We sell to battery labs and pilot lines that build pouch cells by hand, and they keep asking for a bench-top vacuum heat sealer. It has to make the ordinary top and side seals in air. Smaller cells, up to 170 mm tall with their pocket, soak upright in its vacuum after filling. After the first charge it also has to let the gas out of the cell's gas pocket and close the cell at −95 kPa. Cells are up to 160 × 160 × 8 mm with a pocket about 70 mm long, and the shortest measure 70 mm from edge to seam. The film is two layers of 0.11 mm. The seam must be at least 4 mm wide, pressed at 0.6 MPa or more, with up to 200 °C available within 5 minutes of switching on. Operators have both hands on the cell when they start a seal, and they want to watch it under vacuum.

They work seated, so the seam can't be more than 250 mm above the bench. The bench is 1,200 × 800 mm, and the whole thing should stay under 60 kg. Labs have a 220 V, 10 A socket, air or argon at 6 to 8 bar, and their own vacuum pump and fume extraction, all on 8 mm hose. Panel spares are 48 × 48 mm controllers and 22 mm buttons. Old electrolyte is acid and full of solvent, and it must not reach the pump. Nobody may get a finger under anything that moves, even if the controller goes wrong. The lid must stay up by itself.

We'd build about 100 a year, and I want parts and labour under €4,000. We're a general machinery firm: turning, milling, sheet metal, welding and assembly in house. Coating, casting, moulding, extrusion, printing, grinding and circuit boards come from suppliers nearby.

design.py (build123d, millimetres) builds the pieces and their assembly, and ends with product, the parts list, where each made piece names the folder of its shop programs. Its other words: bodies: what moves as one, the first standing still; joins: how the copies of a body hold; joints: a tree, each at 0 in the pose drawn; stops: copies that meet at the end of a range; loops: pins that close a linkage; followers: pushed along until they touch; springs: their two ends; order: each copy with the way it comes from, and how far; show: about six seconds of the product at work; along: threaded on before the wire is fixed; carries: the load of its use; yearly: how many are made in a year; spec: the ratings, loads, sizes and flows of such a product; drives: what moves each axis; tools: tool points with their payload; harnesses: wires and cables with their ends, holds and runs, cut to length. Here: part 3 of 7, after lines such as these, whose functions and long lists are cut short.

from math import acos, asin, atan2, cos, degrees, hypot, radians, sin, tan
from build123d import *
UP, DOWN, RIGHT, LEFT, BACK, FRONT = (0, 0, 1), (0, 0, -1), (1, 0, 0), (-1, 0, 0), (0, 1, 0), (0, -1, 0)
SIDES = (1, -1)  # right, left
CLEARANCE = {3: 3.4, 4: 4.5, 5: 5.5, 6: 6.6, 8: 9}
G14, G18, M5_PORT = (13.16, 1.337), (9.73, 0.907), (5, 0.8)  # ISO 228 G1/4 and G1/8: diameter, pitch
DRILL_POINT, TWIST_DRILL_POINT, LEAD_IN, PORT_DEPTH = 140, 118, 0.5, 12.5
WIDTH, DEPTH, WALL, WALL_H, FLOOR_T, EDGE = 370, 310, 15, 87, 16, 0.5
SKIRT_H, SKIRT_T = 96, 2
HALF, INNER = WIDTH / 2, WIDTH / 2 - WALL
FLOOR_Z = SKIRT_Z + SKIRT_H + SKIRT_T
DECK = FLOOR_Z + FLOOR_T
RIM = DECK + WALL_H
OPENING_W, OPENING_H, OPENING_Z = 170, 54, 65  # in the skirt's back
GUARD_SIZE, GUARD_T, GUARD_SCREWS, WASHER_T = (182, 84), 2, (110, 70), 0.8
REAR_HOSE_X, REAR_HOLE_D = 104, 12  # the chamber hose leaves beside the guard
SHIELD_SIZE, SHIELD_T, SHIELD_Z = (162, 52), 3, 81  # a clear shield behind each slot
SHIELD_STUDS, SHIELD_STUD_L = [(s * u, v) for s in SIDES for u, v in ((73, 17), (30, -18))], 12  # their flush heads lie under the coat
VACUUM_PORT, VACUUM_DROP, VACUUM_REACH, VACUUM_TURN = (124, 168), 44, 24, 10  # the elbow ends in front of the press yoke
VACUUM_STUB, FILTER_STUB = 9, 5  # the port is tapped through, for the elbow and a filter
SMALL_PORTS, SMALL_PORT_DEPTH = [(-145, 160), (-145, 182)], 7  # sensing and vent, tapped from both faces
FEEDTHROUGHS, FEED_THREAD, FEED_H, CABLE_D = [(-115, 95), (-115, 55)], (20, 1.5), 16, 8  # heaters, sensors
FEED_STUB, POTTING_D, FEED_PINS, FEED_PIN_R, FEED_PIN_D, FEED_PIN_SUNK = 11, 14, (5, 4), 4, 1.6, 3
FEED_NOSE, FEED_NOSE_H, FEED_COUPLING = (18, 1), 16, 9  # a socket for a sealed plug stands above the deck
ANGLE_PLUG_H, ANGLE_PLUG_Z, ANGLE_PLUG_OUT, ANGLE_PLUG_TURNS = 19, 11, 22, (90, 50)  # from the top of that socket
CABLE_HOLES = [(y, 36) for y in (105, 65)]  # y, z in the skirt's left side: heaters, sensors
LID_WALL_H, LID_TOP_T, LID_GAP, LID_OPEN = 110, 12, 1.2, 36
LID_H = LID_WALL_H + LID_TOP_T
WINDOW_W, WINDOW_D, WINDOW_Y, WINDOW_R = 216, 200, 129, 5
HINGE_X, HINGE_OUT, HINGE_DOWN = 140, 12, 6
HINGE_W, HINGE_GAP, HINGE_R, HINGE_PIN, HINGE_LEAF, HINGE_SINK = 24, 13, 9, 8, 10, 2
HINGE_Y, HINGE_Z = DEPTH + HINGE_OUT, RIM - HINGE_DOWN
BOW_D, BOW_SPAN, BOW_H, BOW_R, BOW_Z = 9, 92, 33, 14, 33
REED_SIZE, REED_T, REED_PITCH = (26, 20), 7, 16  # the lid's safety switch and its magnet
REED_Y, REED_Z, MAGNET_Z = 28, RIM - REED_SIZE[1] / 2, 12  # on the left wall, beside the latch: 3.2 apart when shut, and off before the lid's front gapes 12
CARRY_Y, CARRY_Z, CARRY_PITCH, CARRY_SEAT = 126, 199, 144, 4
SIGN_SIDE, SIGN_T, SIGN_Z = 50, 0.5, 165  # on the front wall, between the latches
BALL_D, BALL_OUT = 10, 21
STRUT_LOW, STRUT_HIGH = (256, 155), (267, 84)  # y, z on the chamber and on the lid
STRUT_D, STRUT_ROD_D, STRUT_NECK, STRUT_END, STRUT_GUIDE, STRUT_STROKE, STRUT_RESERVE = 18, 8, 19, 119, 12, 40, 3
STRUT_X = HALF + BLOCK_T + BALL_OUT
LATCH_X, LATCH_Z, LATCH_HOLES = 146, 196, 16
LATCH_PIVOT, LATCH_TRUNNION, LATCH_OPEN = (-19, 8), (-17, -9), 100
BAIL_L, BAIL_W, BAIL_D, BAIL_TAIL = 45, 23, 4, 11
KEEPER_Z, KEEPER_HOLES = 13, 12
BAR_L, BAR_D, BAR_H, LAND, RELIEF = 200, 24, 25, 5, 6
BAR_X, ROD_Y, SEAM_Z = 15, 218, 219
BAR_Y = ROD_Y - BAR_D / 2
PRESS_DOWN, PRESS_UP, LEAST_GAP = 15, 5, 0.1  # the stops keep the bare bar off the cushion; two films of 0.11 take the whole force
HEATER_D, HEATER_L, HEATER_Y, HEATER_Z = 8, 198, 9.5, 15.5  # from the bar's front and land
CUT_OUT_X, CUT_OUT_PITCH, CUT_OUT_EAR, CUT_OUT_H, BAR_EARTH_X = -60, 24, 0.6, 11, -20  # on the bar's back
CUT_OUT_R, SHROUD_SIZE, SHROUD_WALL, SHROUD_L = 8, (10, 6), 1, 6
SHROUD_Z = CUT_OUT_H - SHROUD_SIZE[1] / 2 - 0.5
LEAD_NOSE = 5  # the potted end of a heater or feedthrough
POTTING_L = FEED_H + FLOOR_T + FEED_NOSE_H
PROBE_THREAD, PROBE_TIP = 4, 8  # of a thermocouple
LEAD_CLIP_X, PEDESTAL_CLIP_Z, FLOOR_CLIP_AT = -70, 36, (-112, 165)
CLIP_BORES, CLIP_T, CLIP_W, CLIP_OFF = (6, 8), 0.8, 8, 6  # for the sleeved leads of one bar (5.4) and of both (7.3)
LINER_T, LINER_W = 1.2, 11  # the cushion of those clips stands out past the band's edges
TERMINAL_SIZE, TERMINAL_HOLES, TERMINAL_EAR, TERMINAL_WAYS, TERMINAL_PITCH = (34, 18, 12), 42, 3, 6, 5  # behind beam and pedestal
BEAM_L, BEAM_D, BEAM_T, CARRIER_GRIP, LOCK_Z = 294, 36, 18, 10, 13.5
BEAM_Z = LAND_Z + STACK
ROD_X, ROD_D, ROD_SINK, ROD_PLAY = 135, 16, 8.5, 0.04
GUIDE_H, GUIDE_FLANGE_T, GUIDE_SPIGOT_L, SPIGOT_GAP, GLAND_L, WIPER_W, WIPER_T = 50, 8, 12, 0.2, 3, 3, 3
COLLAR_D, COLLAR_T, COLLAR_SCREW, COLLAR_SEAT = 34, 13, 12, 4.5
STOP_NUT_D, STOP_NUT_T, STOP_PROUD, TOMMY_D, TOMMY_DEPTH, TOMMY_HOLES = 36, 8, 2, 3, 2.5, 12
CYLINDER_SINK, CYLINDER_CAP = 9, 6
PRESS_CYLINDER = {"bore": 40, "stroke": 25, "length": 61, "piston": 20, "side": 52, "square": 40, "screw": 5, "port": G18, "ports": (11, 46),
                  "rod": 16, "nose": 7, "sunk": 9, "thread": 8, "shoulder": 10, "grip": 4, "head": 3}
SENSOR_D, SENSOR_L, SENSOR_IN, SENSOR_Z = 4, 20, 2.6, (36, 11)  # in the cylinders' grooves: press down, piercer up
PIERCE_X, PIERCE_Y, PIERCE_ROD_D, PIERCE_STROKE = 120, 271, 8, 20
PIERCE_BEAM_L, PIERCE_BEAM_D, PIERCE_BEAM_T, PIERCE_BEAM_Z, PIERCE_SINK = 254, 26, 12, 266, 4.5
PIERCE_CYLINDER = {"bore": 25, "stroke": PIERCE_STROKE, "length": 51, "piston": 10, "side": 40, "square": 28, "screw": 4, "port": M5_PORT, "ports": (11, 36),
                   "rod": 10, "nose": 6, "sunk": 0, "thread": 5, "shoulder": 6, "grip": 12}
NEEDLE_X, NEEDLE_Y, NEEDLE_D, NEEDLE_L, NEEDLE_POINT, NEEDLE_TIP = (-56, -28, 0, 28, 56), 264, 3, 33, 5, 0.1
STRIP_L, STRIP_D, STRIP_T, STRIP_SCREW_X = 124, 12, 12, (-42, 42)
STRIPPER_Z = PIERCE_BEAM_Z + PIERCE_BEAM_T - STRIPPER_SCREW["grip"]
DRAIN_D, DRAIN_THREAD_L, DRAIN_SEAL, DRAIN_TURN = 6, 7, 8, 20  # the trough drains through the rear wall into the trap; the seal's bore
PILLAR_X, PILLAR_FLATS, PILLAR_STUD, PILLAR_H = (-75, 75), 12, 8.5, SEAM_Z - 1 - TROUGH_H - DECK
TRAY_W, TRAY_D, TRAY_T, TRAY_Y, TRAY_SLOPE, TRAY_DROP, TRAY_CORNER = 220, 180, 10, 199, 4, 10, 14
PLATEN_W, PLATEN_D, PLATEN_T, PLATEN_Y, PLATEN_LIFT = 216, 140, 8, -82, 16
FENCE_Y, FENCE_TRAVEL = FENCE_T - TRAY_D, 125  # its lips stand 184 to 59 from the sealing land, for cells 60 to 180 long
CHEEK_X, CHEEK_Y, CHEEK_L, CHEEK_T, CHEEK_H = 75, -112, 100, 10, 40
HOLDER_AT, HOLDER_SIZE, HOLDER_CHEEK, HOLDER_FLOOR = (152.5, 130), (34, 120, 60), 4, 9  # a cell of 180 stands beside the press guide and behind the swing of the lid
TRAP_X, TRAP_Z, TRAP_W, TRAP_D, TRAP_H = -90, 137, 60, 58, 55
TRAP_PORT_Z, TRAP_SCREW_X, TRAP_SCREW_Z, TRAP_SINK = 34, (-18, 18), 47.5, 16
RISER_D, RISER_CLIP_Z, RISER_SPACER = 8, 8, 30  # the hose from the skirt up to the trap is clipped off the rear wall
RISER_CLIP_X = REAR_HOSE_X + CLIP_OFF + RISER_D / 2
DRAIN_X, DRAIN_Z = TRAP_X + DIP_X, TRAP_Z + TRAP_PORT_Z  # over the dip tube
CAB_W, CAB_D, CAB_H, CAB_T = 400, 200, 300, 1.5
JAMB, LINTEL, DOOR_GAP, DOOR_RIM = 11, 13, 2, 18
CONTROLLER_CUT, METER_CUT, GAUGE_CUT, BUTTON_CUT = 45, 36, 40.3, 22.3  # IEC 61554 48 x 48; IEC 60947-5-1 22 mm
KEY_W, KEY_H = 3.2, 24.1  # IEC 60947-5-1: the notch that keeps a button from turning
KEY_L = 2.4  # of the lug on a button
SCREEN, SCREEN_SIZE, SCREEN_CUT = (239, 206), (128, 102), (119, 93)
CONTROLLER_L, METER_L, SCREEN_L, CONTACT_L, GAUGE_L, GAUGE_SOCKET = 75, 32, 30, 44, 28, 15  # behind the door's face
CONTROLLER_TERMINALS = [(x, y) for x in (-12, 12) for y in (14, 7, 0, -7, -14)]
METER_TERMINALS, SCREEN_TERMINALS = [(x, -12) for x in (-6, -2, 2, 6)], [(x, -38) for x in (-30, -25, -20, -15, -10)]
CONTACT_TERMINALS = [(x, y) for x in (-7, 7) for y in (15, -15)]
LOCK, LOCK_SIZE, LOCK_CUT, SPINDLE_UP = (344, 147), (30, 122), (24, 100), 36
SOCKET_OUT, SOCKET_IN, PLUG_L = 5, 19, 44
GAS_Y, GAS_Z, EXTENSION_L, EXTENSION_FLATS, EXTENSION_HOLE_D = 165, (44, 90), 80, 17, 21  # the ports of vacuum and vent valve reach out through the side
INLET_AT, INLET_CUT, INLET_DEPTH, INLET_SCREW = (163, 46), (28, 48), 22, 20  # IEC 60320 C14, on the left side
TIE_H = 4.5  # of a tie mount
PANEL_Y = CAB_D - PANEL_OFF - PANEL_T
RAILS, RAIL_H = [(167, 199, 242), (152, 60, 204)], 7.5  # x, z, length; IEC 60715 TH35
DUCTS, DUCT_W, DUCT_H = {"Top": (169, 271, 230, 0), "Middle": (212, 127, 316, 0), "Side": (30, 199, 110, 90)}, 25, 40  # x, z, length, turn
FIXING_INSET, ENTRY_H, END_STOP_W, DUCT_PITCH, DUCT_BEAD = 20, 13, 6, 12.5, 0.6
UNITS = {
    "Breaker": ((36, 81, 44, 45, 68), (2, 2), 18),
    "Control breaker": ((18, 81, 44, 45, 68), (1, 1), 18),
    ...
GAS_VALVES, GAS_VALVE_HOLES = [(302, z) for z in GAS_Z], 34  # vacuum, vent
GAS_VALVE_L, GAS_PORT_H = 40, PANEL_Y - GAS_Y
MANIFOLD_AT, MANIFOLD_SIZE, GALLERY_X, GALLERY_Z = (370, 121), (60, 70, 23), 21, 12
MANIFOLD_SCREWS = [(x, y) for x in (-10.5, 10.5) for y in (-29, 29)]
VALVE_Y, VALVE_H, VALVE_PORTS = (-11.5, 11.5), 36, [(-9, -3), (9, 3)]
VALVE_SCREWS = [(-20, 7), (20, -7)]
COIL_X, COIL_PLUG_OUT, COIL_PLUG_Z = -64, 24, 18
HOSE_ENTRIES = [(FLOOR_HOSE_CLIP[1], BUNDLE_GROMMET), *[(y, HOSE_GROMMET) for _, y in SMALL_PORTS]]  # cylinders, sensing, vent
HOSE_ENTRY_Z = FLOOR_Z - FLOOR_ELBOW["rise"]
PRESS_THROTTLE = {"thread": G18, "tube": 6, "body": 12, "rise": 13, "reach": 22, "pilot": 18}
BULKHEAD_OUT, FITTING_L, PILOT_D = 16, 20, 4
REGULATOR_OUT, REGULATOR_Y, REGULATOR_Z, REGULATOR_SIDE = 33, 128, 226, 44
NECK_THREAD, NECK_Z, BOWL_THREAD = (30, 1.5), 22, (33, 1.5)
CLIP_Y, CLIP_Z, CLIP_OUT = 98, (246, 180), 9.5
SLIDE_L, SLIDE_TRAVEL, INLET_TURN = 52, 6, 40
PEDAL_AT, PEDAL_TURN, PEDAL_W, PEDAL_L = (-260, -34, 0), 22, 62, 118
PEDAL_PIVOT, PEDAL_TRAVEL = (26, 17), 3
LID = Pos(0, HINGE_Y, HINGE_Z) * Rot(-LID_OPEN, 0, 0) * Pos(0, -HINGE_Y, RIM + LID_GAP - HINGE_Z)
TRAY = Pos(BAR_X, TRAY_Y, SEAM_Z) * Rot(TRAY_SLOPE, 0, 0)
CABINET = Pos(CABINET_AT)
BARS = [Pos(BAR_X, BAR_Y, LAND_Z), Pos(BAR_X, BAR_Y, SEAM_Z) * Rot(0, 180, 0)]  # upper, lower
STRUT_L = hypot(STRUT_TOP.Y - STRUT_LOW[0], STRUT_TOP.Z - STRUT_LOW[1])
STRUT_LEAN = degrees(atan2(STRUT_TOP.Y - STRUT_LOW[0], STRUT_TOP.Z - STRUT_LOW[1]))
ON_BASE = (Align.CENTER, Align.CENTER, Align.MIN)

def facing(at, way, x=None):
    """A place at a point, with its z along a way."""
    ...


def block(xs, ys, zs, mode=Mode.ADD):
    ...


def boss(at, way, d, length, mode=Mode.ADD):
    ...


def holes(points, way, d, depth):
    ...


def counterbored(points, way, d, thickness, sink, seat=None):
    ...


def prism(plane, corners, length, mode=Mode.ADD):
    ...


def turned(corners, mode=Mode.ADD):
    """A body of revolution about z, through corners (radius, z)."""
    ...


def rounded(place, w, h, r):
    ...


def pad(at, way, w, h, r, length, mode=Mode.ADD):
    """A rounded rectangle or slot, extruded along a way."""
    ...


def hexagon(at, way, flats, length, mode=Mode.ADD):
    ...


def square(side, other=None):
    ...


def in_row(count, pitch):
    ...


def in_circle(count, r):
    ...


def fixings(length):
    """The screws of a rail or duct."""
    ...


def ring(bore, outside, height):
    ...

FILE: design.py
def make_hot_sign():
    """Its symbol is sunk in the face."""
    low, top = -SIGN_SIDE / 2 * tan(radians(30)), SIGN_SIDE / 2 / cos(radians(30))
    with BuildPart() as part:
        prism(Plane.XY, [(-SIGN_SIDE / 2, low, 3), (SIGN_SIDE / 2, low, 3), (0, top, 3)], SIGN_T)
        pad((0, -8, SIGN_T), DOWN, 24, 2, 1, 0.2, Mode.SUBTRACT)
        for x in in_row(3, 7):
            pad((x, 2, SIGN_T), DOWN, 2, 13, 1, 0.2, Mode.SUBTRACT)
    return part.part


def make_reed_case():
    with BuildPart() as part:
        pad((0, 0, 0), UP, *REED_SIZE, 1, REED_T)
        holes([(s * REED_PITCH / 2, 0, 0) for s in SIDES], UP, CLEARANCE[3], REED_T)
    return part.part


def make_ball_stud():
    with BuildPart() as part:  # DIN 71803, ball 10, M8
        turned([(0, -10), (4, -10), (4, 0), (8, 0), (8, 2), (3.5, 2), (3.5, 11), (2.5, BALL_OUT), (0, BALL_OUT)])
        hexagon((0, 0, 2), UP, 12, 7)
        with Locations((0, 0, BALL_OUT)):
            Sphere(BALL_D / 2)
    return part.part


def ball_socket(way):
    """A socket whose mouth looks along -x, with its neck along a way."""
    boss((-6, 0, 0), RIGHT, 15, 13)
    fillet(edges().sort_by(Axis.X)[-1], 5)
    boss((0, 0, 0), way, 10, STRUT_NECK)
    Sphere(BALL_D / 2 + 0.03, rotation=(0, 90, 0), mode=Mode.SUBTRACT)
    holes([(0, 0, 0)], LEFT, 9, 6)


def make_strut_socket():
    with BuildPart() as part:
        ball_socket(DOWN)
    return part.part


def make_strut_tube():
    """The origin is the middle of the upper ball."""
    r, bore, guide = STRUT_D / 2, STRUT_D / 2 - 1.5, STRUT_GUIDE - STRUT_END
    with BuildPart() as part:
        turned([(0, -STRUT_NECK), (r, -STRUT_NECK, 2), (r, -STRUT_END, 2), (STRUT_ROD_D / 2 + 0.03, -STRUT_END),
                (STRUT_ROD_D / 2 + 0.03, guide), (bore, guide), (bore, -STRUT_NECK - 5), (0, -STRUT_NECK - 5)])
        with Locations((0, 0, guide + 7)):
            Torus(r + 0.6, 1.4, mode=Mode.SUBTRACT)
    return part.part


def make_strut_rod():
    """The origin is the middle of the lower ball."""
    piston = STRUT_L - STRUT_END + STRUT_GUIDE + STRUT_RESERVE
    with BuildPart() as part:
        ball_socket(UP)
        boss((0, 0, STRUT_NECK), UP, STRUT_ROD_D, piston - STRUT_NECK)
        boss((0, 0, piston), UP, STRUT_D - 3.1, 6)
    return part.part


def make_latch_base():
    y, z = LATCH_PIVOT
    with BuildPart() as part:
        pad((0, 0, 0), FRONT, 26, 28, 4, 2)
        prism(Plane.YZ.offset(-4), [(0, z + 5), (y, z + 5), (y, z - 5), (-13, -2), (-13, -18), (0, -18)], 8)
        boss((-4, y, z), RIGHT, 10, 8)
        boss((-7.5, y, z), RIGHT, 4, 15)
        for s in SIDES:
            boss((s * 6.3, y, z), (s, 0, 0), 8, 1.5)
        holes([(u, 0, v) for u, v in square(LATCH_HOLES)], FRONT, CLEARANCE[4], 2)
    return part.part


def make_latch_lever():
    y, z = LATCH_PIVOT
    with BuildPart() as part:
        prism(Plane.YZ.offset(-6.2), [(y - 5, z + 2.5), (-42, -19), (-30, -26.5), (-22, -18), (-13, -18), (-11, -9), (y + 5.5, z)], 12.4)
        boss((-6.2, y, z), RIGHT, 12, 12.4)
        block((-4.1, 4.1), (-45, 0), (-15, 20), Mode.SUBTRACT)
        holes([(-7, y, z)], RIGHT, 4.1, 14)
        holes([(-7, *LATCH_TRUNNION)], RIGHT, 7.1, 14)
        boss((-7.2, -29, -17.5), RIGHT, 4.5, 14.4)
        prism(Plane.YZ.offset(-2.5), [(-29, -23), (-23.5, -32), (-22, -31), (-27.5, -22)], 5)  # safety catch
    return part.part


def dipped(way, rows):
    """A vinyl cover through sections square to a way: y, z, width, thickness."""
    with BuildPart() as part:
        loft([rounded(facing((0, y, z), way), w, t, 0.42 * min(w, t)) for y, z, w, t in rows], ruled=True)
    return part.part


def make_latch_grip():
    return dipped((0, -5, -8), [(-36, -22.75, 13, 16), (-41.5, -35, 12, 13), (-44.5, -38.5, 12, 9), (-47.5, -41.5, 13.5, 6.5), (-51.5, -48, 15, 6),
                                (-54, -52, 12.5, 5.5), (-55, -54, 8.5, 4), (-55.5, -55, 4, 2)])


def make_catch_tip():
    return dipped((0, 2, -3), [(-22.75, -31.5, 6.5, 4), (-18.5, -38.5, 6.5, 4), (-17.5, -40, 5, 3), (-17, -41, 2.5, 1.5)])


def make_latch_bail():
    """U-bolt and trunnion; the origin is the trunnion's middle."""
    x = BAIL_W / 2
    with BuildPart() as part:
        with BuildLine(Plane.XZ) as loop:
            FilletPolyline((-x, -BAIL_TAIL), (-x, BAIL_L), (x, BAIL_L), (x, -BAIL_TAIL), radius=5)
        with BuildSketch(Pos(-x, 0, -BAIL_TAIL)):
            Circle(BAIL_D / 2)
        sweep(path=loop.wire())
        boss((-x - 4, 0, 0), RIGHT, 7, BAIL_W + 8)
        for s, k in square(2):
            hexagon((s * x, 0, k * 3.2), (0, 0, k), 7, 3.2)
    return part.part


def make_keeper():
    y, z = LATCH_TRUNNION[0], LATCH_Z + LATCH_TRUNNION[1] + BAIL_L - RIM - LID_GAP - KEEPER_Z
    with BuildPart() as part:
        prism(Plane.YZ.offset(-6.5), [(0, -12), (-15, -12, 5), (y - 7, -2, 4), (y - 7, z + 3, 1.5), (y - 2.6, z + 3, 1.5), (y - 2.6, z - BAIL_D / 2, 2),
                                      (y + 2.6, z - BAIL_D / 2, 2), (y + 5, 12, 2), (0, 12)], 13)
        block((-4.3, 4.3), (-30, -2), (-12, 12), Mode.SUBTRACT)
        holes([(0, 0, s * KEEPER_HOLES / 2) for s in SIDES], FRONT, CLEARANCE[4], 2)
    return part.part


def make_heater():
    with BuildPart() as part:
        Cylinder(HEATER_D / 2 - 0.02, HEATER_L, align=ON_BASE)
        holes([(0, 0, HEATER_L)], DOWN, HEATER_D - 3, 0.8)
        boss((0, 0, 0), DOWN, HEATER_D - 1, LEAD_NOSE)
    return part.part


def make_cut_out():
    """Its leads leave through a shroud, which keeps fingers from their welds."""
    with BuildPart() as part:
        pad((0, 0, 0), UP, CUT_OUT_PITCH + 7, 7, 3.5, CUT_OUT_EAR)
        Cylinder(CUT_OUT_R, CUT_OUT_H, align=ON_BASE)
        pad((0, 0, SHROUD_Z), FRONT, *SHROUD_SIZE, 2, CUT_OUT_R + SHROUD_L)
        pad((0, -CUT_OUT_R, SHROUD_Z), FRONT, *[size - 2 * SHROUD_WALL for size in SHROUD_SIZE], 1, SHROUD_L, Mode.SUBTRACT)
        boss((0, 0, CUT_OUT_H), UP, 3, 3)  # reset button
        holes([(s * CUT_OUT_PITCH / 2, 0, 0) for s in SIDES], UP, CLEARANCE[3], CUT_OUT_EAR)
    return part.part


def make_terminal_block():
    """Joins supply, cut-out and heater, each wire in a clamp of its own; they enter from below, along -y."""
    _, h, depth = TERMINAL_SIZE
    with BuildPart() as part:
        Box(*TERMINAL_SIZE, align=ON_BASE)
        fillet(part.edges().group_by(Axis.Z)[-1], 1.5)
        pad((0, 0, 0), UP, TERMINAL_HOLES + 9, 9, 4.5, TERMINAL_EAR)
        holes([(s * TERMINAL_HOLES / 2, 0, 0) for s in SIDES], UP, CLEARANCE[3], TERMINAL_EAR)
        holes([(x, h / 2, depth / 2) for x in in_row(TERMINAL_WAYS, TERMINAL_PITCH)], FRONT, 3.5, 1)
    return part.part


def make_thermocouple():
    with BuildPart() as part:
        turned([(0, -PROBE_TIP), (2.25, -PROBE_TIP, 1), (2.25, -PROBE_THREAD), (3, -PROBE_THREAD), (3, 0), (4, 0), (4, 10, 1), (0, 10)])
        hexagon((0, 0, 0), UP, 10, 4)
    return part.part


def make_stop_collar():
    with BuildPart() as part:
        Cylinder(COLLAR_D / 2, COLLAR_T, align=ON_BASE)
        holes([(0, 0, 0)], UP, ROD_D - ROD_PLAY, COLLAR_T)
        block((0, COLLAR_D), (-0.75, 0.75), (0, COLLAR_T), Mode.SUBTRACT)
        counterbored([(COLLAR_SCREW, -COLLAR_D / 2, COLLAR_T / 2)], BACK, 5, COLLAR_D / 2, COLLAR_D / 2 - COLLAR_SEAT)
        holes([(COLLAR_SCREW, 0, COLLAR_T / 2)], BACK, 5, COLLAR_D / 2)
    return part.part


def make_feedthrough():
    r, nose, end = FEED_THREAD[0] / 2, FEED_NOSE[0] / 2, FEED_H - POTTING_L
    with BuildPart() as part:
        turned([(0, end), (nose, end), (nose, -FEED_STUB), (r, -FEED_STUB), (r, 0), (10.5, 0), (10.5, FEED_H - LEAD_NOSE, 1), (0, FEED_H - LEAD_NOSE)])
        hexagon((0, 0, 0), UP, 27, 6)
        holes([(0, 0, FEED_H)], DOWN, POTTING_D, POTTING_L)
    return part.part


def potting(pins):
    """A feedthrough's epoxy core; the contacts lie sunk in it, out of a finger's reach."""
    with BuildPart() as part:
        boss((0, 0, FEED_H), DOWN, POTTING_D, POTTING_L)
        holes([(x, y, FEED_H) for x, y in in_circle(pins, FEED_PIN_R)], DOWN, FEED_PIN_D, POTTING_L)
    return part.part


def make_feedthrough_pin():
    with BuildPart() as part:
        boss((0, 0, FEED_H), DOWN, FEED_PIN_D, POTTING_L - FEED_PIN_SUNK)
    return part.part


def make_angled_plug():
    """Screwed on a feedthrough's socket, whose top is z = 0; its leads leave through a seal along +x. It has no pins"""
    r = FEED_NOSE[0] / 2
    with BuildPart() as part:
        turned([(r, -FEED_COUPLING), (r + 2.5, -FEED_COUPLING), (r + 2.5, 2, 1), (r + 1, 2), (r + 1, ANGLE_PLUG_H, 3), (0, ANGLE_PLUG_H), (0, 0), (r, 0)])
        holes([(*at, -FEED_COUPLING) for at in in_circle(18, r + 3)], UP, 2, FEED_COUPLING)
        boss((0, 0, ANGLE_PLUG_Z), RIGHT, 12, ANGLE_PLUG_OUT)
        hexagon((ANGLE_PLUG_OUT - 7, 0, ANGLE_PLUG_Z), RIGHT, 14, 6)
    return part.part


# ---------------------------------------------------------------- Pneumatics

def cylinder_body(cylinder):
    """A compact cylinder hanging from z = 0, with its ports toward -y."""
    side, length = cylinder["side"], cylinder["length"]
    with BuildPart() as part:
        pad((0, 0, 0), DOWN, side, side, 5, length)
        holes([(0, 0, -CYLINDER_CAP)], DOWN, cylinder["bore"], cylinder["stroke"] + cylinder["piston"])
        holes([(0, 0, -length)], UP, cylinder["rod"] + 0.06, 20)
        counterbored([(x, y, -length) for x, y in square(cylinder["square"])], UP, cylinder["screw"], length, CYLINDER_SINK)
        holes([(0, -side / 2, -z) for z in cylinder["ports"]], BACK, cylinder["port"][0], 5.5)
        holes([(0, -side / 2, -z) for z in cylinder["ports"]], BACK, 3, 9)
        for s in SIDES:
            holes([(s * (side / 2 - SENSOR_IN), 0, 0)], DOWN, SENSOR_D, length)
            block((s * side / 2, s * (side / 2 - SENSOR_IN)), (-1.4, 1.4), (0, -length), Mode.SUBTRACT)
    return part.part


def make_cylinder_sensor():
    """Its own screw clamps it in the groove; the lead leaves along -x."""
    with BuildPart() as part:
        Cylinder(SENSOR_D / 2, SENSOR_L)
        block((-SENSOR_IN - 2, 0), (-1.3, 1.3), (-4, 4))
    return part.part


def piston_rod(cylinder):
    """Drawn in, in its cylinder's frame."""
    end = cylinder["length"] + cylinder["nose"]
    with BuildPart() as part:
        boss((0, 0, -CYLINDER_CAP), DOWN, cylinder["bore"] - 0.1, cylinder["piston"])
        boss((0, 0, -CYLINDER_CAP), DOWN, cylinder["rod"], end - CYLINDER_CAP)
        holes([(0, 0, -end)], UP, cylinder["thread"], cylinder["thread"] + 6)
    return part.part


def nipple(thread, length, flats, height):
    """A port thread below z = 0, and its hexagon above."""
    boss((0, 0, 0), DOWN, thread[0], length)
    hexagon((0, 0, 0), UP, flats, height)


def elbow(size, throttle=False):
    """A push-in elbow whose tube leaves along +x; a speed controller has a needle on top, and its pilot tube leaves along -x."""
    rise, reach, body, tube = size["rise"], size["reach"], size["body"], size["tube"]
    with BuildPart() as part:
        turned([(0, 0), (body / 2, 0), (body / 2, rise + body / 2, body / 2 - 1.5), (0, rise + body / 2)])
        nipple(size["thread"], 5, round(body + 1.5), 5)
        boss((0, 0, rise), RIGHT, body - 3, reach)
        boss((body / 2 - 2, 0, rise), RIGHT, body, reach - body / 2 - 0.5)
        boss((reach - 1.5, 0, rise), RIGHT, body, 1.5)
        if throttle:
            boss((0, 0, rise), UP, 3, body / 2 + 5)
            boss((0, 0, rise + body / 2 + 5), UP, 8, 4)
        if pilot := size.get("pilot"):
            boss((0, 0, rise), LEFT, PILOT_D + 5, pilot)
            holes([(-pilot, 0, rise)], RIGHT, PILOT_D / 2, pilot)
            holes([(-pilot, 0, rise)], RIGHT, PILOT_D, 11)
        holes([(0, 0, -5)], UP, min(tube - 2, size["thread"][0] - 2), rise + 6)
        holes([(reach, 0, rise)], LEFT, tube - 2.5, reach)
        holes([(reach, 0, rise)], LEFT, tube, 14 if reach > 18 else 12)
    return part.part


def make_pilot_check():
    """Keeps the raised bar up when the air fails; pressure in the other port opens it."""
    with BuildPart() as part:
        add(elbow(PRESS_THROTTLE, throttle=True))
        boss((-2, 0, PRESS_THROTTLE["rise"]), LEFT, PILOT_D, 3)  # the pilot piston
    return part.part


def make_vacuum_elbow():
    with BuildPart() as part:
        turned([(0, 0), (6.5, 0), (6.5, 19), (8.5, 19, 1), (8.5, 32), (7.5, 32), (7.5, 33), (8.5, 33), (8.5, VACUUM_DROP + 8, 6), (0, VACUUM_DROP + 8)])
        nipple(G14, VACUUM_STUB, 17, 6)
        boss((0, 0, VACUUM_DROP), RIGHT, 13, VACUUM_REACH)
        holes([(0, 0, -VACUUM_STUB)], UP, 8, VACUUM_STUB + VACUUM_DROP + 3)
        holes([(VACUUM_REACH, 0, VACUUM_DROP)], LEFT, 5.5, VACUUM_REACH)
        holes([(VACUUM_REACH, 0, VACUUM_DROP)], LEFT, 8, 16)
    return part.part


def straight_fitting(thread, tube):
    with BuildPart() as part:
        nipple(thread, 6, round(thread[0] + 2), 8)
        boss((0, 0, 0), UP, tube + 5, FITTING_L)
        holes([(0, 0, FITTING_L)], DOWN, tube - 2, FITTING_L + 6)
        holes([(0, 0, FITTING_L)], DOWN, tube, 16)
    return part.part


def make_port_extension():
    with BuildPart() as part:
        nipple(G14, 9, EXTENSION_FLATS, EXTENSION_L)
        holes([(0, 0, EXTENSION_L)], DOWN, 8, EXTENSION_L + 9)
        holes([(0, 0, EXTENSION_L)], DOWN, G14[0], PORT_DEPTH)
    return part.part


def make_gauge_connector():
    with BuildPart() as part:
        hexagon((0, 0, 0), UP, 14, GAUGE_SOCKET)
        holes([(0, 0, 0)], UP, G18[0], GAUGE_SOCKET)
    return part.part


def make_tie_mount():
    """The bundle runs along x."""
    with BuildPart() as part:
        pad((0, 0, 0), UP, 19, 19, 2, 1.5)
        block((-5, 5), (-3, 3), (0, TIE_H))
        block((-2, 2), (-3, 3), (1.5, TIE_H - 1.2), Mode.SUBTRACT)
    return part.part


def make_hose_clip():
    with BuildPart() as part:
        Box(18, 16, 1.5, align=ON_BASE)
        boss((0, -3, CLIP_OUT), BACK, 2 * CLIP_OUT - 1, 6)
        holes([(0, -3, CLIP_OUT)], BACK, 2 * CLIP_OUT - 3.5, 6)
    return part.part


def clip_centre(bore):
    return 0, CLIP_OFF + bore / 2, CLIP_T + bore / 2


def p_clip(bore):
    """The screw stands at the origin; the leads run along x."""
    (_, y, z), across = clip_centre(bore), (-CLIP_W / 2, CLIP_W / 2)
    with BuildPart() as part:
        block(across, (-4.5, y), (0, CLIP_T))
        block(across, (y - z, y), (0, z))
        boss((across[0], y, z), RIGHT, bore + 2 * CLIP_T, CLIP_W)
        holes([(across[0], y, z)], RIGHT, bore, CLIP_W)
        holes([(0, 0, 0)], UP, CLEARANCE[4], CLIP_T)
    return part.part


def clip_liner(bore):
    """In the frame of its clip."""
    _, y, z = clip_centre(bore + 2 * LINER_T)
    with BuildPart() as part:
        boss((-LINER_W / 2, y, z), RIGHT, bore + 2 * LINER_T, LINER_W)
        holes([(-LINER_W / 2, y, z)], RIGHT, bore, LINER_W)
        fillet(part.edges().filter_by(GeomType.CIRCLE), 0.5)
    return part.part


def bulkhead(tube):
    with BuildPart() as part:
        nipple((tube + 8, 1), BULKHEAD_OUT, tube + 11, 5)
        boss((0, 0, 0), UP, tube + 5, BULKHEAD_OUT)
        holes([(0, 0, BULKHEAD_OUT)], DOWN, tube - 2, 2 * BULKHEAD_OUT)
        for s in SIDES:
            holes([(0, 0, s * BULKHEAD_OUT)], (0, 0, -s), tube, 15)
    return part.part


def port_plug(thread):
    with BuildPart() as part:
        boss((0, 0, 0), DOWN, thread[0], 6)
        boss((0, 0, 0), UP, thread[0] + 3, 2.5)
        hexagon((0, 0, 2.5), DOWN, round(thread[0] / 2), 5, Mode.SUBTRACT)
    return part.part


def make_silencer():
    with BuildPart() as part:
        nipple(G14, 7, 15, 4)
        turned([(0, 4), (7.3, 4), (7.3, 8, 2.5), (0, 8)])
        holes([(0, 0, -7)], UP, 8, 11)
    return part.part


def port_filter(thread):
    """Stands above the deck, to keep spilt electrolyte out of a hose; on the vent it breaks the jet of the air."""
    flats = round(thread[0] + 3.5)
    with BuildPart() as part:
        nipple(thread, FILTER_STUB, flats, 5)
        turned([(0, 5), (flats / 2 - 1, 5), (flats / 2 - 2.5, 21, 1.5), (0, 21)])
        holes([(0, 0, -FILTER_STUB)], UP, flats - 8, FILTER_STUB + 19)
    return part.part


def make_manifold():
    w, length, h = MANIFOLD_SIZE
    with BuildPart() as part:
        Box(w, length, h, align=ON_BASE)
        chamfer(part.edges().filter_by(Axis.Y), 1)
        for x in (-GALLERY_X, 0, GALLERY_X):  # exhaust, supply, exhaust
            holes([(x, -length / 2, GALLERY_Z)], BACK, 8, length)
            holes([(x * 0.9, y, h) for y in VALVE_Y], DOWN, 5, h - GALLERY_Z)
            for s in SIDES:
                holes([(x, s * length / 2, GALLERY_Z)], (0, -s, 0), G14[0], PORT_DEPTH)
        holes([(x, y, 0) for x, y in MANIFOLD_SCREWS], UP, CLEARANCE[4], h)
        holes([(x, y + v, h) for x, y in VALVE_SCREWS for v in VALVE_Y], DOWN, 3, 5.5)
    return part.part


def make_valve_body():
    with BuildPart() as part:
        Box(52, 22, VALVE_H, align=ON_BASE)
        chamfer(part.edges().filter_by(Axis.X), 0.8)
        holes([(x, y, VALVE_H) for x, y in VALVE_PORTS], DOWN, G18[0], 8.5)
        holes([(x, y, 0) for x, y in VALVE_SCREWS], UP, CLEARANCE[3], VALVE_H)
        holes([(s * 10, -11, 8) for s in SIDES], BACK, 3.3, 22)
    return part.part


def make_valve_cap():
    with BuildPart() as part:
        prism(Plane.XZ.offset(-11), [(26, 1), (33, 1), (37, 9), (37, VALVE_H, 1.5), (26, VALVE_H)], 22)
    return part.part


def make_valve_coil():
    with BuildPart() as part:
        block((COIL_X - 15, COIL_X + 15), (-11, 11), (7, VALVE_H))
        fillet(part.edges().filter_by(Axis.X), 2)
        block((COIL_X + 16, -26), (-11, 11), (1, VALVE_H))
        boss((COIL_X - 21, 0, 21), RIGHT, 15, 40)
    return part.part


def make_coil_plug():
    with BuildPart() as part:  # EN 175301-803 form B
        pad((0, 0, 0), UP, 28, 21, 2, 31)
        boss((0, 0, COIL_PLUG_Z), RIGHT, 15, COIL_PLUG_OUT - 5)
        hexagon((COIL_PLUG_OUT - 5, 0, COIL_PLUG_Z), RIGHT, 13, 5)
    return part.part

def make_regulator():
    """Filter regulator; the air runs along y through the origin."""
    half, neck = REGULATOR_SIDE / 2, NECK_THREAD[0] / 2
    with BuildPart() as part:
        turned([(0, -14), (19.5, -14), (19.5, NECK_Z), (neck, NECK_Z), (neck, 34), (11, 34), (11, 36), (13.5, 36), (12.5, 62, 2), (0, 62)])
        holes([(14 * cos(radians(a)), 14 * sin(radians(a)), 38) for a in range(15, 360, 30)], UP, 4, 25)
        pad((0, -half, 0), BACK, 22, 24, 3, 2 * half)
        boss((-half, 0, 0), RIGHT, 19, 2 * half)
        for s in SIDES:
            holes([(0, s * half, 0)], (0, -s, 0), G14[0], PORT_DEPTH)
            holes([(s * half, 0, 0)], (-s, 0, 0), G18[0], 8.5)
        holes([(0, 0, -14)], UP, BOWL_THREAD[0], 6)
        holes([(0, -half, 0)], BACK, 7, 2 * half)
        holes([(-half, 0, 0)], RIGHT, 3, 2 * half)
    return part.part


def make_filter_bowl():
    with BuildPart() as part:
        turned([(18.5, 0), (18.5, -10), (17, -10), (16, -58, 10), (4, -58), (4, -72), (0, -72), (0, -55), (13.5, -55, 8), (14, 6), (BOWL_THREAD[0] / 2, 6), (BOWL_THREAD[0] / 2, 0)])
    return part.part


def make_regulator_ring():
    with BuildPart() as part:
        Cylinder(18.5, 9, align=ON_BASE)
        holes([(0, 0, 0)], UP, NECK_THREAD[0], 9)
        holes([(19.2 * cos(radians(a)), 19.2 * sin(radians(a)), 0) for a in range(10, 360, 20)], UP, 3, 9)
    return part.part


def make_slide_valve():
    with BuildPart() as part:
        nipple(G14, 9, 19, 8)
        boss((0, 0, 0), UP, 16, SLIDE_L)
        hexagon((0, 0, SLIDE_L), DOWN, 19, 8)
        holes([(0, 0, SLIDE_L)], DOWN, G14[0], PORT_DEPTH)
        holes([(0, 0, -9)], UP, 7, SLIDE_L)
    return part.part


def make_slide_sleeve():
    a, b = 8 + SLIDE_TRAVEL, SLIDE_L - 8
    with BuildPart() as part:
        turned([(8.04, a), (14.5, a, 1), (14.5, a + 4, 1), (12.5, a + 6), (12.5, b - 9), (14.5, b - 7, 1), (14.5, b - 3, 1), (12.5, b - 3), (12.5, b, 1), (8.04, b)])
    return part.part


def make_gas_valve():
    """2/2 valve on its foot; the ports lie along x."""
    half = GAS_VALVE_L / 2
    with BuildPart() as part:
        pad((0, 0, 0), UP, 24, GAS_VALVE_HOLES + 10, 3, 2)
        block((-12, 12), (-10, 10), (0, GAS_PORT_H))
        block((-half, half), (-12, 12), (GAS_PORT_H - 12, GAS_PORT_H + 12))
        pad((0, 0, GAS_PORT_H + 12), UP, 30, 26, 4, 28)
        for s in SIDES:
            holes([(s * half, 0, GAS_PORT_H)], (-s, 0, 0), G14[0], PORT_DEPTH)
        holes([(0, s * GAS_VALVE_HOLES / 2, 0) for s in SIDES], UP, CLEARANCE[4], 2)
    return part.part


# ---------------------------------------------------------------- Instruments; the panel's face is z = 0

def instrument(size, front, cut, depth, window, window_up, terminals, keys=(), field=None):
    """field: the sunk part of the front that carries the keys, as y, width, height."""
    with BuildPart() as part:
        pad((0, 0, 0), UP, *size, size[0] / 32, front)
        chamfer(part.edges().group_by(Axis.Z)[-1], 1)
        pad((0, 0, 0), DOWN, cut[0] - 0.2, cut[1] - 0.2, 1, depth)
        pad((0, window_up, front), DOWN, *window, 0.5, 1, Mode.SUBTRACT)
        holes([(x, y, -depth) for x, y in terminals], UP, 3.2, 1)
        if field:
            pad((0, field[0], front), DOWN, *field[1:], 1, 0.4, Mode.SUBTRACT)
        for x, y in keys:
            pad((x, y, front - 0.4), UP, 6, 5, 1.5, 1.2)
    return part.part


def make_temperature_controller():
    return instrument((48, 48), 5, (CONTROLLER_CUT, CONTROLLER_CUT), CONTROLLER_L, (42, 28), 7, CONTROLLER_TERMINALS, [(x, -14) for x in (-15, -5, 5, 15)], (-14, 42, 9))


def make_vacuum_meter():
    with BuildPart() as part:
        add(instrument((43, 43), 7, (METER_CUT, METER_CUT), METER_L, (22, 20), 3, METER_TERMINALS, [(x, -12) for x in (-8, 0, 8)], (0, 31, 31)))
        holes([(0, 0, -METER_L)], UP, G18[0], 8.5)
        for x, y in square(43, 20):  # the catches of its front cover
            pad((x, y, 1), UP, 2, 8, 0.5, 4.5)
    return part.part


def make_touchscreen():
    with BuildPart() as part:
        add(instrument(SCREEN_SIZE, 6, SCREEN_CUT, SCREEN_L, (96, 56), 0, SCREEN_TERMINALS))
        pad((0, 0, 6), DOWN, SCREEN_SIZE[0] + 2, 66, 0.5, 0.3, Mode.SUBTRACT)  # the band of the front foil
    return part.part


def display(w, h):
    with BuildPart() as part:
        pad((0, 0, 0), UP, w, h, 0.5, 0.7)
    return part.part


def panel_clip(w, h, r=1):
    """The frame that is pushed over an instrument from behind."""
    with BuildPart() as part:
        pad((0, 0, 0), DOWN, w + 7, h + 7, r + 2, 8)
        pad((0, 0, 0), DOWN, w - 0.2, h - 0.2, r, 8, Mode.SUBTRACT)
    return part.part


def make_gauge():
    with BuildPart() as part:
        turned([(0, -36), (G18[0] / 2, -36), (G18[0] / 2, -24), (20, -24), (20, 0), (23, 0), (22.5, 6, 2), (18.5, 6), (18.5, 0), (1, 0), (1, 3), (0, 3)])
        holes([(0, 0, -36)], UP, 3, 12)
    return part.part


def make_gauge_dial():
    with BuildPart() as part:
        Cylinder(18.5, 1, align=ON_BASE)
        holes([(0, 0, 0)], UP, 3, 1)
        with Locations((0, 0, 1)), PolarLocations(15, 11, -45, 270, endpoint=True):
            Box(4, 0.6, 0.6, mode=Mode.SUBTRACT)
    return part.part


def make_gauge_pointer():
    with BuildPart() as part:
        Cylinder(2.5, 2, align=ON_BASE)
        prism(Plane.XY.offset(1), [(-6, -1), (15, -0.3), (15, 0.3), (-6, 1)], 0.5)
        holes([(0, 0, 0)], UP, 2, 2)
    return part.part


def make_gauge_lens():
    with BuildPart() as part:
        Cylinder(18.5, 1, align=ON_BASE)
    return part.part


def make_button_bezel():
    with BuildPart() as part:
        turned([(0, -14), (11, -14), (11, 0), (15, 0), (15, 6), (13.5, 10), (11.6, 10), (11.6, 2), (4.05, 2), (4.05, -11), (0, -11)])
        block((0.1 - KEY_W / 2, KEY_W / 2 - 0.1), (10, KEY_H - BUTTON_CUT / 2 - 0.3), (0, -KEY_L))
    return part.part


def make_stop_legend():
    with BuildPart() as part:
        add(ring(BUTTON_CUT, 57, 1))
        block((-KEY_W / 2, KEY_W / 2), (0, KEY_H - BUTTON_CUT / 2), (0, 1), Mode.SUBTRACT)
    return part.part


def make_start_cap():
    with BuildPart() as part:
        turned([(0, -8), (4, -8), (4, 5), (11.5, 5), (11.5, 13, 1.5), (0, 13)])
    return part.part


def make_stop_mushroom():
    with BuildPart() as part:
        turned([(0, -7), (4, -7), (4, 6), (11.5, 6), (11.5, 14), (16, 14), (16, 21), (20, 22), (20, 28, 3), (10, 30, 20), (0, 30)])
    return part.part


def make_contact_block():
    with BuildPart() as part:
        pad((0, 0, 0), DOWN, 30, 38, 3, CONTACT_L)
        holes([(0, 0, 0)], DOWN, 22, 14)
        holes([(0, 0, 0)], DOWN, 26, KEY_L - 1)
        for s in SIDES:
            block((-15, 15), (s * 11, s * 19), (3 - CONTACT_L, -CONTACT_L), Mode.SUBTRACT)
        holes([(x, y, 3 - CONTACT_L) for x, y in CONTACT_TERMINALS], UP, 3.2, 1)
    return part.part


def make_lock_housing():
    with BuildPart() as part:
        pad((0, 0, 0), UP, *LOCK_SIZE, LOCK_SIZE[0] / 2, 7)
        fillet(part.edges().group_by(Axis.Z)[-1], 3)
        pad((0, 0, 0), DOWN, LOCK_CUT[0] - 0.2, LOCK_CUT[1] - 0.2, 1, 14)
        boss((0, SPINDLE_UP, 0), DOWN, 18, DOOR_RIM + CAB_T - 0.1)
        holes([(0, SPINDLE_UP, 7)], DOWN, 12.1, 30)
    return part.part


def make_lock_lever():
    """The origin lies on the spindle."""
    cam = DOOR_RIM + CAB_T
    with BuildPart() as part:
        pad((0, -41, 7.1), UP, 17, 102, 8.5, 5)
        fillet(part.edges().group_by(Axis.Z)[-1], 2)
        boss((0, 0, 7.1), DOWN, 12, cam + 7.1)
        block((-4, 4), (-4, 4), (-cam, -cam - 2.5))
        holes([(0, 0, -cam - 2.5)], UP, 5, 10)
        holes([(0, -65, 12.1)], DOWN, 12.5, 2)
        block((-9, 9), (-56.3, -55.7), (9.1, 12.1), Mode.SUBTRACT)  # the joint between the handle and its release
    return part.part


def make_lock_button():
    with BuildPart() as part:
        Cylinder(6.25, 2.5, align=ON_BASE)
        block((-0.6, 0.6), (-3, 3), (1, 2.5), Mode.SUBTRACT)
    return part.part


def make_lock_cam():
    """Its flanks are ramped, to draw the door in."""
    with BuildPart() as part:
        pad((17, 0, 0), DOWN, 54, 18, 6, 2.5)
        for s in SIDES:
            prism(Plane.YZ.offset(24), [(s * 5, 0), (s * 9, 0), (s * 9, -1.2)], 20, Mode.SUBTRACT)
        block((-4, 4), (-4, 4), (0, -2.5), Mode.SUBTRACT)
    return part.part


def socket(size):
    r, flange = size["thread"] / 2, size["flange"] / 2
    with BuildPart() as part:
        turned([(r - 2, -14), (r, -14), (r, 0), (flange, 0), (flange, 2.5, 1), (r, 2.5), (r, 14), (r - 2, 14)])
        holes([(0, 0, 0)], UP, size["thread"] - 2, 2)
    return part.part


def socket_insert(size):
    """The insulator that carries a socket's contacts."""
    with BuildPart() as part:
        boss((0, 0, -SOCKET_IN), UP, size["thread"] - 4, SOCKET_IN + 12)
        boss((0, 0, 0), UP, size["thread"] - 2, 2)
    return part.part


def plug(size):
    """In its socket's frame."""
    r, end = size["thread"] / 2, SOCKET_OUT + PLUG_L
    with BuildPart() as part:
        turned([(r, SOCKET_OUT), (r + 2.5, SOCKET_OUT), (r + 2.5, 17, 1), (r - 0.5, 17), (r - 0.5, end - 16), (7, end - 10), (7, end), (0, end), (0, 14), (r, 14)])
        holes([((r + 3) * cos(radians(a)), (r + 3) * sin(radians(a)), SOCKET_OUT) for a in range(10, 360, 20)], UP, 2, 9)
        pad((0, 0, end - 8), UP, 8, 22, 2, 7)
        for s in SIDES:
            boss((-5.5, s * 8.5, end - 4.5), RIGHT, 4, 11)
    return part.part


def make_mains_inlet():
    with BuildPart() as part:  # IEC 60320 C14, with fuse and switch
        pad((0, 0, 0), UP, 50, INLET_CUT[1] + 8, 6, 3)
        pad((0, 0, 0), DOWN, INLET_CUT[0] - 0.4, INLET_CUT[1] - 0.4, 1, INLET_DEPTH)
        prism(Plane.XY.offset(-14), [(-12.3, -21), (12.3, -21), (12.3, -9), (8, -4.5), (-8, -4.5), (-12.3, -9)], 17, Mode.SUBTRACT)
        for x, y in ((-7, -14.5), (7, -14.5), (0, -10.5)):
            block((x - 1, x + 1), (y - 2, y + 2), (-14, 0))
        holes([(s * INLET_SCREW, 0, 0) for s in SIDES], UP, CLEARANCE[4], 3)
        prism(Plane.XZ.offset(-20), [(-8, 3), (8, 3), (8, 7), (0, 4.5), (-8, 4.5)], 11)
    return part.part


def rail(length):
    half = [(13.5, 0), (13.5, RAIL_H - 1), (17.5, RAIL_H - 1), (17.5, RAIL_H), (12.5, RAIL_H), (12.5, 1)]
    with BuildPart() as part:
        prism(Plane.YZ.offset(-length / 2), [(s * y, z) for s in SIDES for y, z in half[::s]], length)
        holes([(x, 0, 0) for x in fixings(length)], UP, CLEARANCE[4], 1)
    return part.part


def rail_body(w, h, shoulder, nose, depth):
    """Snaps on the rail, whose face is z = 0."""
    half = [(17.5, 0), (17.5, -1), (16.7, -1), (16.7, -3), (17.6, -5), (h / 2, -5), (h / 2, shoulder), (nose / 2, shoulder), (nose / 2, depth)]
    prism(Plane.YZ.offset(-w / 2), [(s * y, z) for s in SIDES for y, z in half[::s]], w)


def rail_unit(name, toggle=False, screen=False, fins=False):
    """The wires go in from above and below; their screws lie in the shoulders."""
    (w, h, shoulder, nose, depth), ways, pitch = UNITS[name]
    with BuildPart() as part:
        rail_body(w, h, shoulder, nose, depth)
        for s, count in zip(SIDES, ways):
            if xs := in_row(count, pitch):
                holes([(x, s * h / 2, ENTRY_H) for x in xs], (0, -s, 0), min(pitch - 1, 6), 1)
                holes([(x, s * (h / 2 - 5), shoulder) for x in xs], DOWN, min(pitch - 1, 6), 4)
        if toggle:
            prism(Plane.YZ.offset(2 - w / 2), [(-6, depth), (6, depth), (9, depth + 7), (5, depth + 8)], w - 4)
        if screen:
            pad((-12, 0, depth), DOWN, 36, 26, 1, 1, Mode.SUBTRACT)
            for x, y in square(12):
                pad((21 + x, y, depth), UP, 8, 7, 1.5, 1.5)
        if fins:
            with Locations((0, 0, (ENTRY_H + shoulder) / 2)), Locations(Rot(90, 0, 0)), GridLocations(w, 5, 2, 7):
                Box(w - 8, 3.2, h, mode=Mode.SUBTRACT)
    return part.part


def make_end_stop():
    with BuildPart() as part:
        rail_body(END_STOP_W, 43, 18, 24, 26)
    return part.part


def duct_slots(length):
    return in_row(int(length / DUCT_PITCH) - 1, DUCT_PITCH)


def duct(length):
    """Slotted walls, with a bead for the cover."""
    w = DUCT_W / 2
    half = [(w, 0), (w, DUCT_H - 2), (w + DUCT_BEAD, DUCT_H - 2), (w, DUCT_H), (w - 1.5, DUCT_H), (w - 1.5, 1.5)]
    with BuildPart() as part:
        prism(Plane.YZ.offset(-length / 2), [(s * y, z) for s in SIDES for y, z in half[::s]], length)
        with Locations(*[(x, 0, 8) for x in duct_slots(length)]):
            Box(8, 2 * DUCT_W, DUCT_H, align=ON_BASE, mode=Mode.SUBTRACT)
        holes([(x, 0, 0) for x in fixings(length)], UP, CLEARANCE[4], 1.5)
    return part.part


def duct_cover(length):
    w = DUCT_W / 2
    half = [(w + DUCT_BEAD, 0), (w + DUCT_BEAD, -2), (w, -2), (w + DUCT_BEAD, -4), (w + DUCT_BEAD + 1, -4), (w + DUCT_BEAD + 1, 1.2)]
    with BuildPart() as part:
        prism(Plane.YZ.offset(-length / 2), [(s * y, DUCT_H + z) for s in SIDES for y, z in half[::s]], length)
    return part.part


# ---------------------------------------------------------------- Pedal

def make_pedal_base():
    w, end = PEDAL_W - 4, PEDAL_L / 2 - 4
    with BuildPart() as part:
        prism(Plane.YZ.offset(-w / 2), [(-end, 6.5), (end, 6.5), (end, 19), (-end, 20.6)], w)
        for x, y in square(44, 90):
            with Locations((x, y, 0)):
                Cone(6, 7, 6.5, align=ON_BASE)
        holes([(-w / 2, *PEDAL_PIVOT)], RIGHT, 3, w)
    return part.part


def make_pedal_pin():
    end = PEDAL_W / 2 + 0.1
    with BuildPart() as part:
        turned([(r, s * z) for s in SIDES for r, z in [(1.5, end), (3, end), (2, end + 1.6), (0, end + 1.6)][::s]])
    return part.part


def make_treadle():
    end = PEDAL_L / 2
    with BuildPart() as part:
        prism(Plane.YZ.offset(-PEDAL_W / 2), [(-end, 17.5), (end, 11), (end, 24, 1.5), (-end, 26.5, 1.5)], PEDAL_W)
        prism(Plane.YZ.offset(4 - PEDAL_W / 2), [(6 - end, 25.5), (end - 26, 24), (end - 26, 26.5), (6 - end, 28.5)], PEDAL_W - 8)
        prism(Plane.YZ.offset(1.5 - PEDAL_W / 2), [(1.5 - end, 5), (end - 1.5, 5), (end - 1.5, 22.5), (1.5 - end, 25)], PEDAL_W - 3, Mode.SUBTRACT)
        holes([(-PEDAL_W / 2, *PEDAL_PIVOT)], RIGHT, 3.1, PEDAL_W)
    return part.part


# ---------------------------------------------------------------- Places

def on_door(at, out=0):
    return CABINET * facing((at[0], -out, at[1]), FRONT)


def on_right(at, out=0):
    return CABINET * facing((CAB_W + out, *at), RIGHT)


def on_left(at, out=0):
    return CABINET * facing((-out, *at), LEFT, FRONT)


def on_panel(x, z, out=0):
    return CABINET * facing((x, PANEL_Y - out, z), FRONT)


def on_side(side, y, z, out=0):
    return facing((side * (HALF + out), y, z), (side, 0, 0))


FLIP = Rot(180, 0, 0)
BEHIND = Pos(0, 0, -CAB_T) * FLIP
HINGES = [Pos(s * HINGE_X, HINGE_Y, HINGE_Z) for s in SIDES]
LUGS = [h * Rot(-LID_OPEN, 0, 0) for h in HINGES]
HINGE_PINS = [h * facing((s * HINGE_W / 2, 0, 0), (-s, 0, 0)) for s, h in zip(SIDES, HINGES)]
WINDOW = LID * Pos(0, WINDOW_Y, LID_H)
BLOCKS = [on_side(s, *STRUT_LOW) for s in SIDES] + [LID * on_side(s, *STRUT_HIGH) for s in SIDES]
STRUTS = [Pos(s * STRUT_X, *STRUT_LOW) * Rot(-STRUT_LEAN, 0, 0) * Rot(0, 0, 90 - 90 * s) for s in SIDES]
LATCHES = [Pos(s * LATCH_X, 0, LATCH_Z) for s in SIDES]
KEEPERS = [LID * Pos(s * LATCH_X, 0, KEEPER_Z) for s in SIDES]
CARRIES = [on_side(s, CARRY_Y, CARRY_Z) for s in SIDES]
REEDS = [on_side(-1, REED_Y, REED_Z), LID * on_side(-1, REED_Y, MAGNET_Z)]
PLATEN, FENCE = TRAY * Pos(0, PLATEN_Y, 0), TRAY * Pos(0, FENCE_Y, 0)
BOWS = [LID * facing((0, 0, BOW_Z), FRONT), PLATEN * Pos(0, 0, PLATEN_T)]
CHEEKS = [TRAY * Pos(s * CHEEK_X, CHEEK_Y, -TRAY_T) for s in SIDES]
PRESS_GUIDES = [Pos(s * ROD_X, ROD_Y, DECK) for s in SIDES]
PIERCE_GUIDES = [Pos(s * PIERCE_X, PIERCE_Y, DECK) for s in SIDES]
COLLARS = [g * Pos(0, 0, GUIDE_H + STOP_PROUD + PRESS_DOWN + COLLAR_T / 2) * Rot(0, 90 - 90 * s, 0) * Pos(0, 0, -COLLAR_T / 2) for s, g in zip(SIDES, PRESS_GUIDES)]
CUT_OUTS, BAR_EARTHS = ([b * facing((s * x, BAR_D, HEATER_Z), BACK) for s, b in zip(SIDES, BARS)] for x in (CUT_OUT_X, BAR_EARTH_X))
LEAD_CLIPS = [facing((LEAD_CLIP_X, BAR_Y + y, z), BACK) for y, z in ((BEAM_D, BEAM_Z + BEAM_T / 2), (BAR_D, DECK + PEDESTAL_CLIP_Z))]
FLOOR_CLIP = facing((*FLOOR_CLIP_AT, DECK), UP, FRONT)
TERMINAL_BLOCKS = [clip * Pos(BAR_X - LEAD_CLIP_X, 0) for clip in LEAD_CLIPS]
HEATERS = [b * facing((-s * BAR_L / 2, HEATER_Y, HEATER_Z), (s, 0, 0)) for s, b in zip(SIDES, BARS)]
THERMOCOUPLES = [b * facing((0, BAR_D, HEATER_Z), BACK) for b in BARS]
PRESS_DRIVE, PIERCE_DRIVE = (Pos(*at, FLOOR_Z) * Rot(0, 0, -90) for at in ((BAR_X, ROD_Y), (0, PIERCE_Y)))
PRESS_THROTTLES = [PRESS_DRIVE * facing((0, -PRESS_CYLINDER["side"] / 2, -z), FRONT, RIGHT) for z in PRESS_CYLINDER["ports"]]
PIERCE_THROTTLES = [PIERCE_DRIVE * facing((0, -PIERCE_CYLINDER["side"] / 2, -z), FRONT, RIGHT) for z in PIERCE_CYLINDER["ports"]]
VACUUM_ELBOW = facing((*VACUUM_PORT, FLOOR_Z), DOWN, BACK) * Rot(0, 0, -VACUUM_TURN)
FLOOR_ELBOWS = [facing((*at, FLOOR_Z), DOWN, LEFT) for at in SMALL_PORTS]
FEEDS = [facing((*at, FLOOR_Z), DOWN) for at in FEEDTHROUGHS]
ANGLE_PLUGS = [Pos(*at, DECK + FEED_NOSE_H) * Rot(0, 0, turn) for at, turn in zip(FEEDTHROUGHS, ANGLE_PLUG_TURNS)]
GLANDS = [on_side(-1, *at) for at in CABLE_HOLES]
GUARD = facing((0, DEPTH, OPENING_Z), BACK)
REAR_HOLE = facing((REAR_HOSE_X, DEPTH, FLOOR_Z - VACUUM_DROP), BACK)
GUARD_FIXINGS = [GUARD * Pos(at) for at in square(*GUARD_SCREWS)]
SHIELDS = [facing((s * (HALF - SKIRT_T), DEPTH / 2, SHIELD_Z), (-s, 0, 0), (0, -s, 0)) for s in SIDES]
SHIELD_FIXINGS = [shield * Pos(at) for shield in SHIELDS for at in SHIELD_STUDS]
ENTRY_GROMMETS = [on_side(-1, y, HOSE_ENTRY_Z, -SKIRT_T) for y, _ in HOSE_ENTRIES]
STRIP = Pos(BAR_X, NEEDLE_Y, PIERCE_BEAM_Z - STRIP_T)
STRIPPER = Pos(BAR_X, NEEDLE_Y, STRIPPER_Z)
TROUGH = Pos(BAR_X, NEEDLE_Y, DECK + PILLAR_H)
DRAIN_ELBOWS = [TROUGH * facing((0, 0, 0), DOWN, LEFT) * Rot(0, 0, DRAIN_TURN), facing((DRAIN_X, DEPTH - WALL, DRAIN_Z), FRONT)]
HOLDER = Pos(*HOLDER_AT, DECK)
TRAP = Pos(TRAP_X, DEPTH + TRAP_D / 2, TRAP_Z)
TRAP_PORTS = [TRAP * facing((s * TRAP_W / 2, 0, TRAP_PORT_Z), (s, 0, 0)) for s in SIDES]
RISER_CLIP = facing((RISER_CLIP_X, DEPTH + RISER_SPACER, DECK + RISER_CLIP_Z), BACK, DOWN)
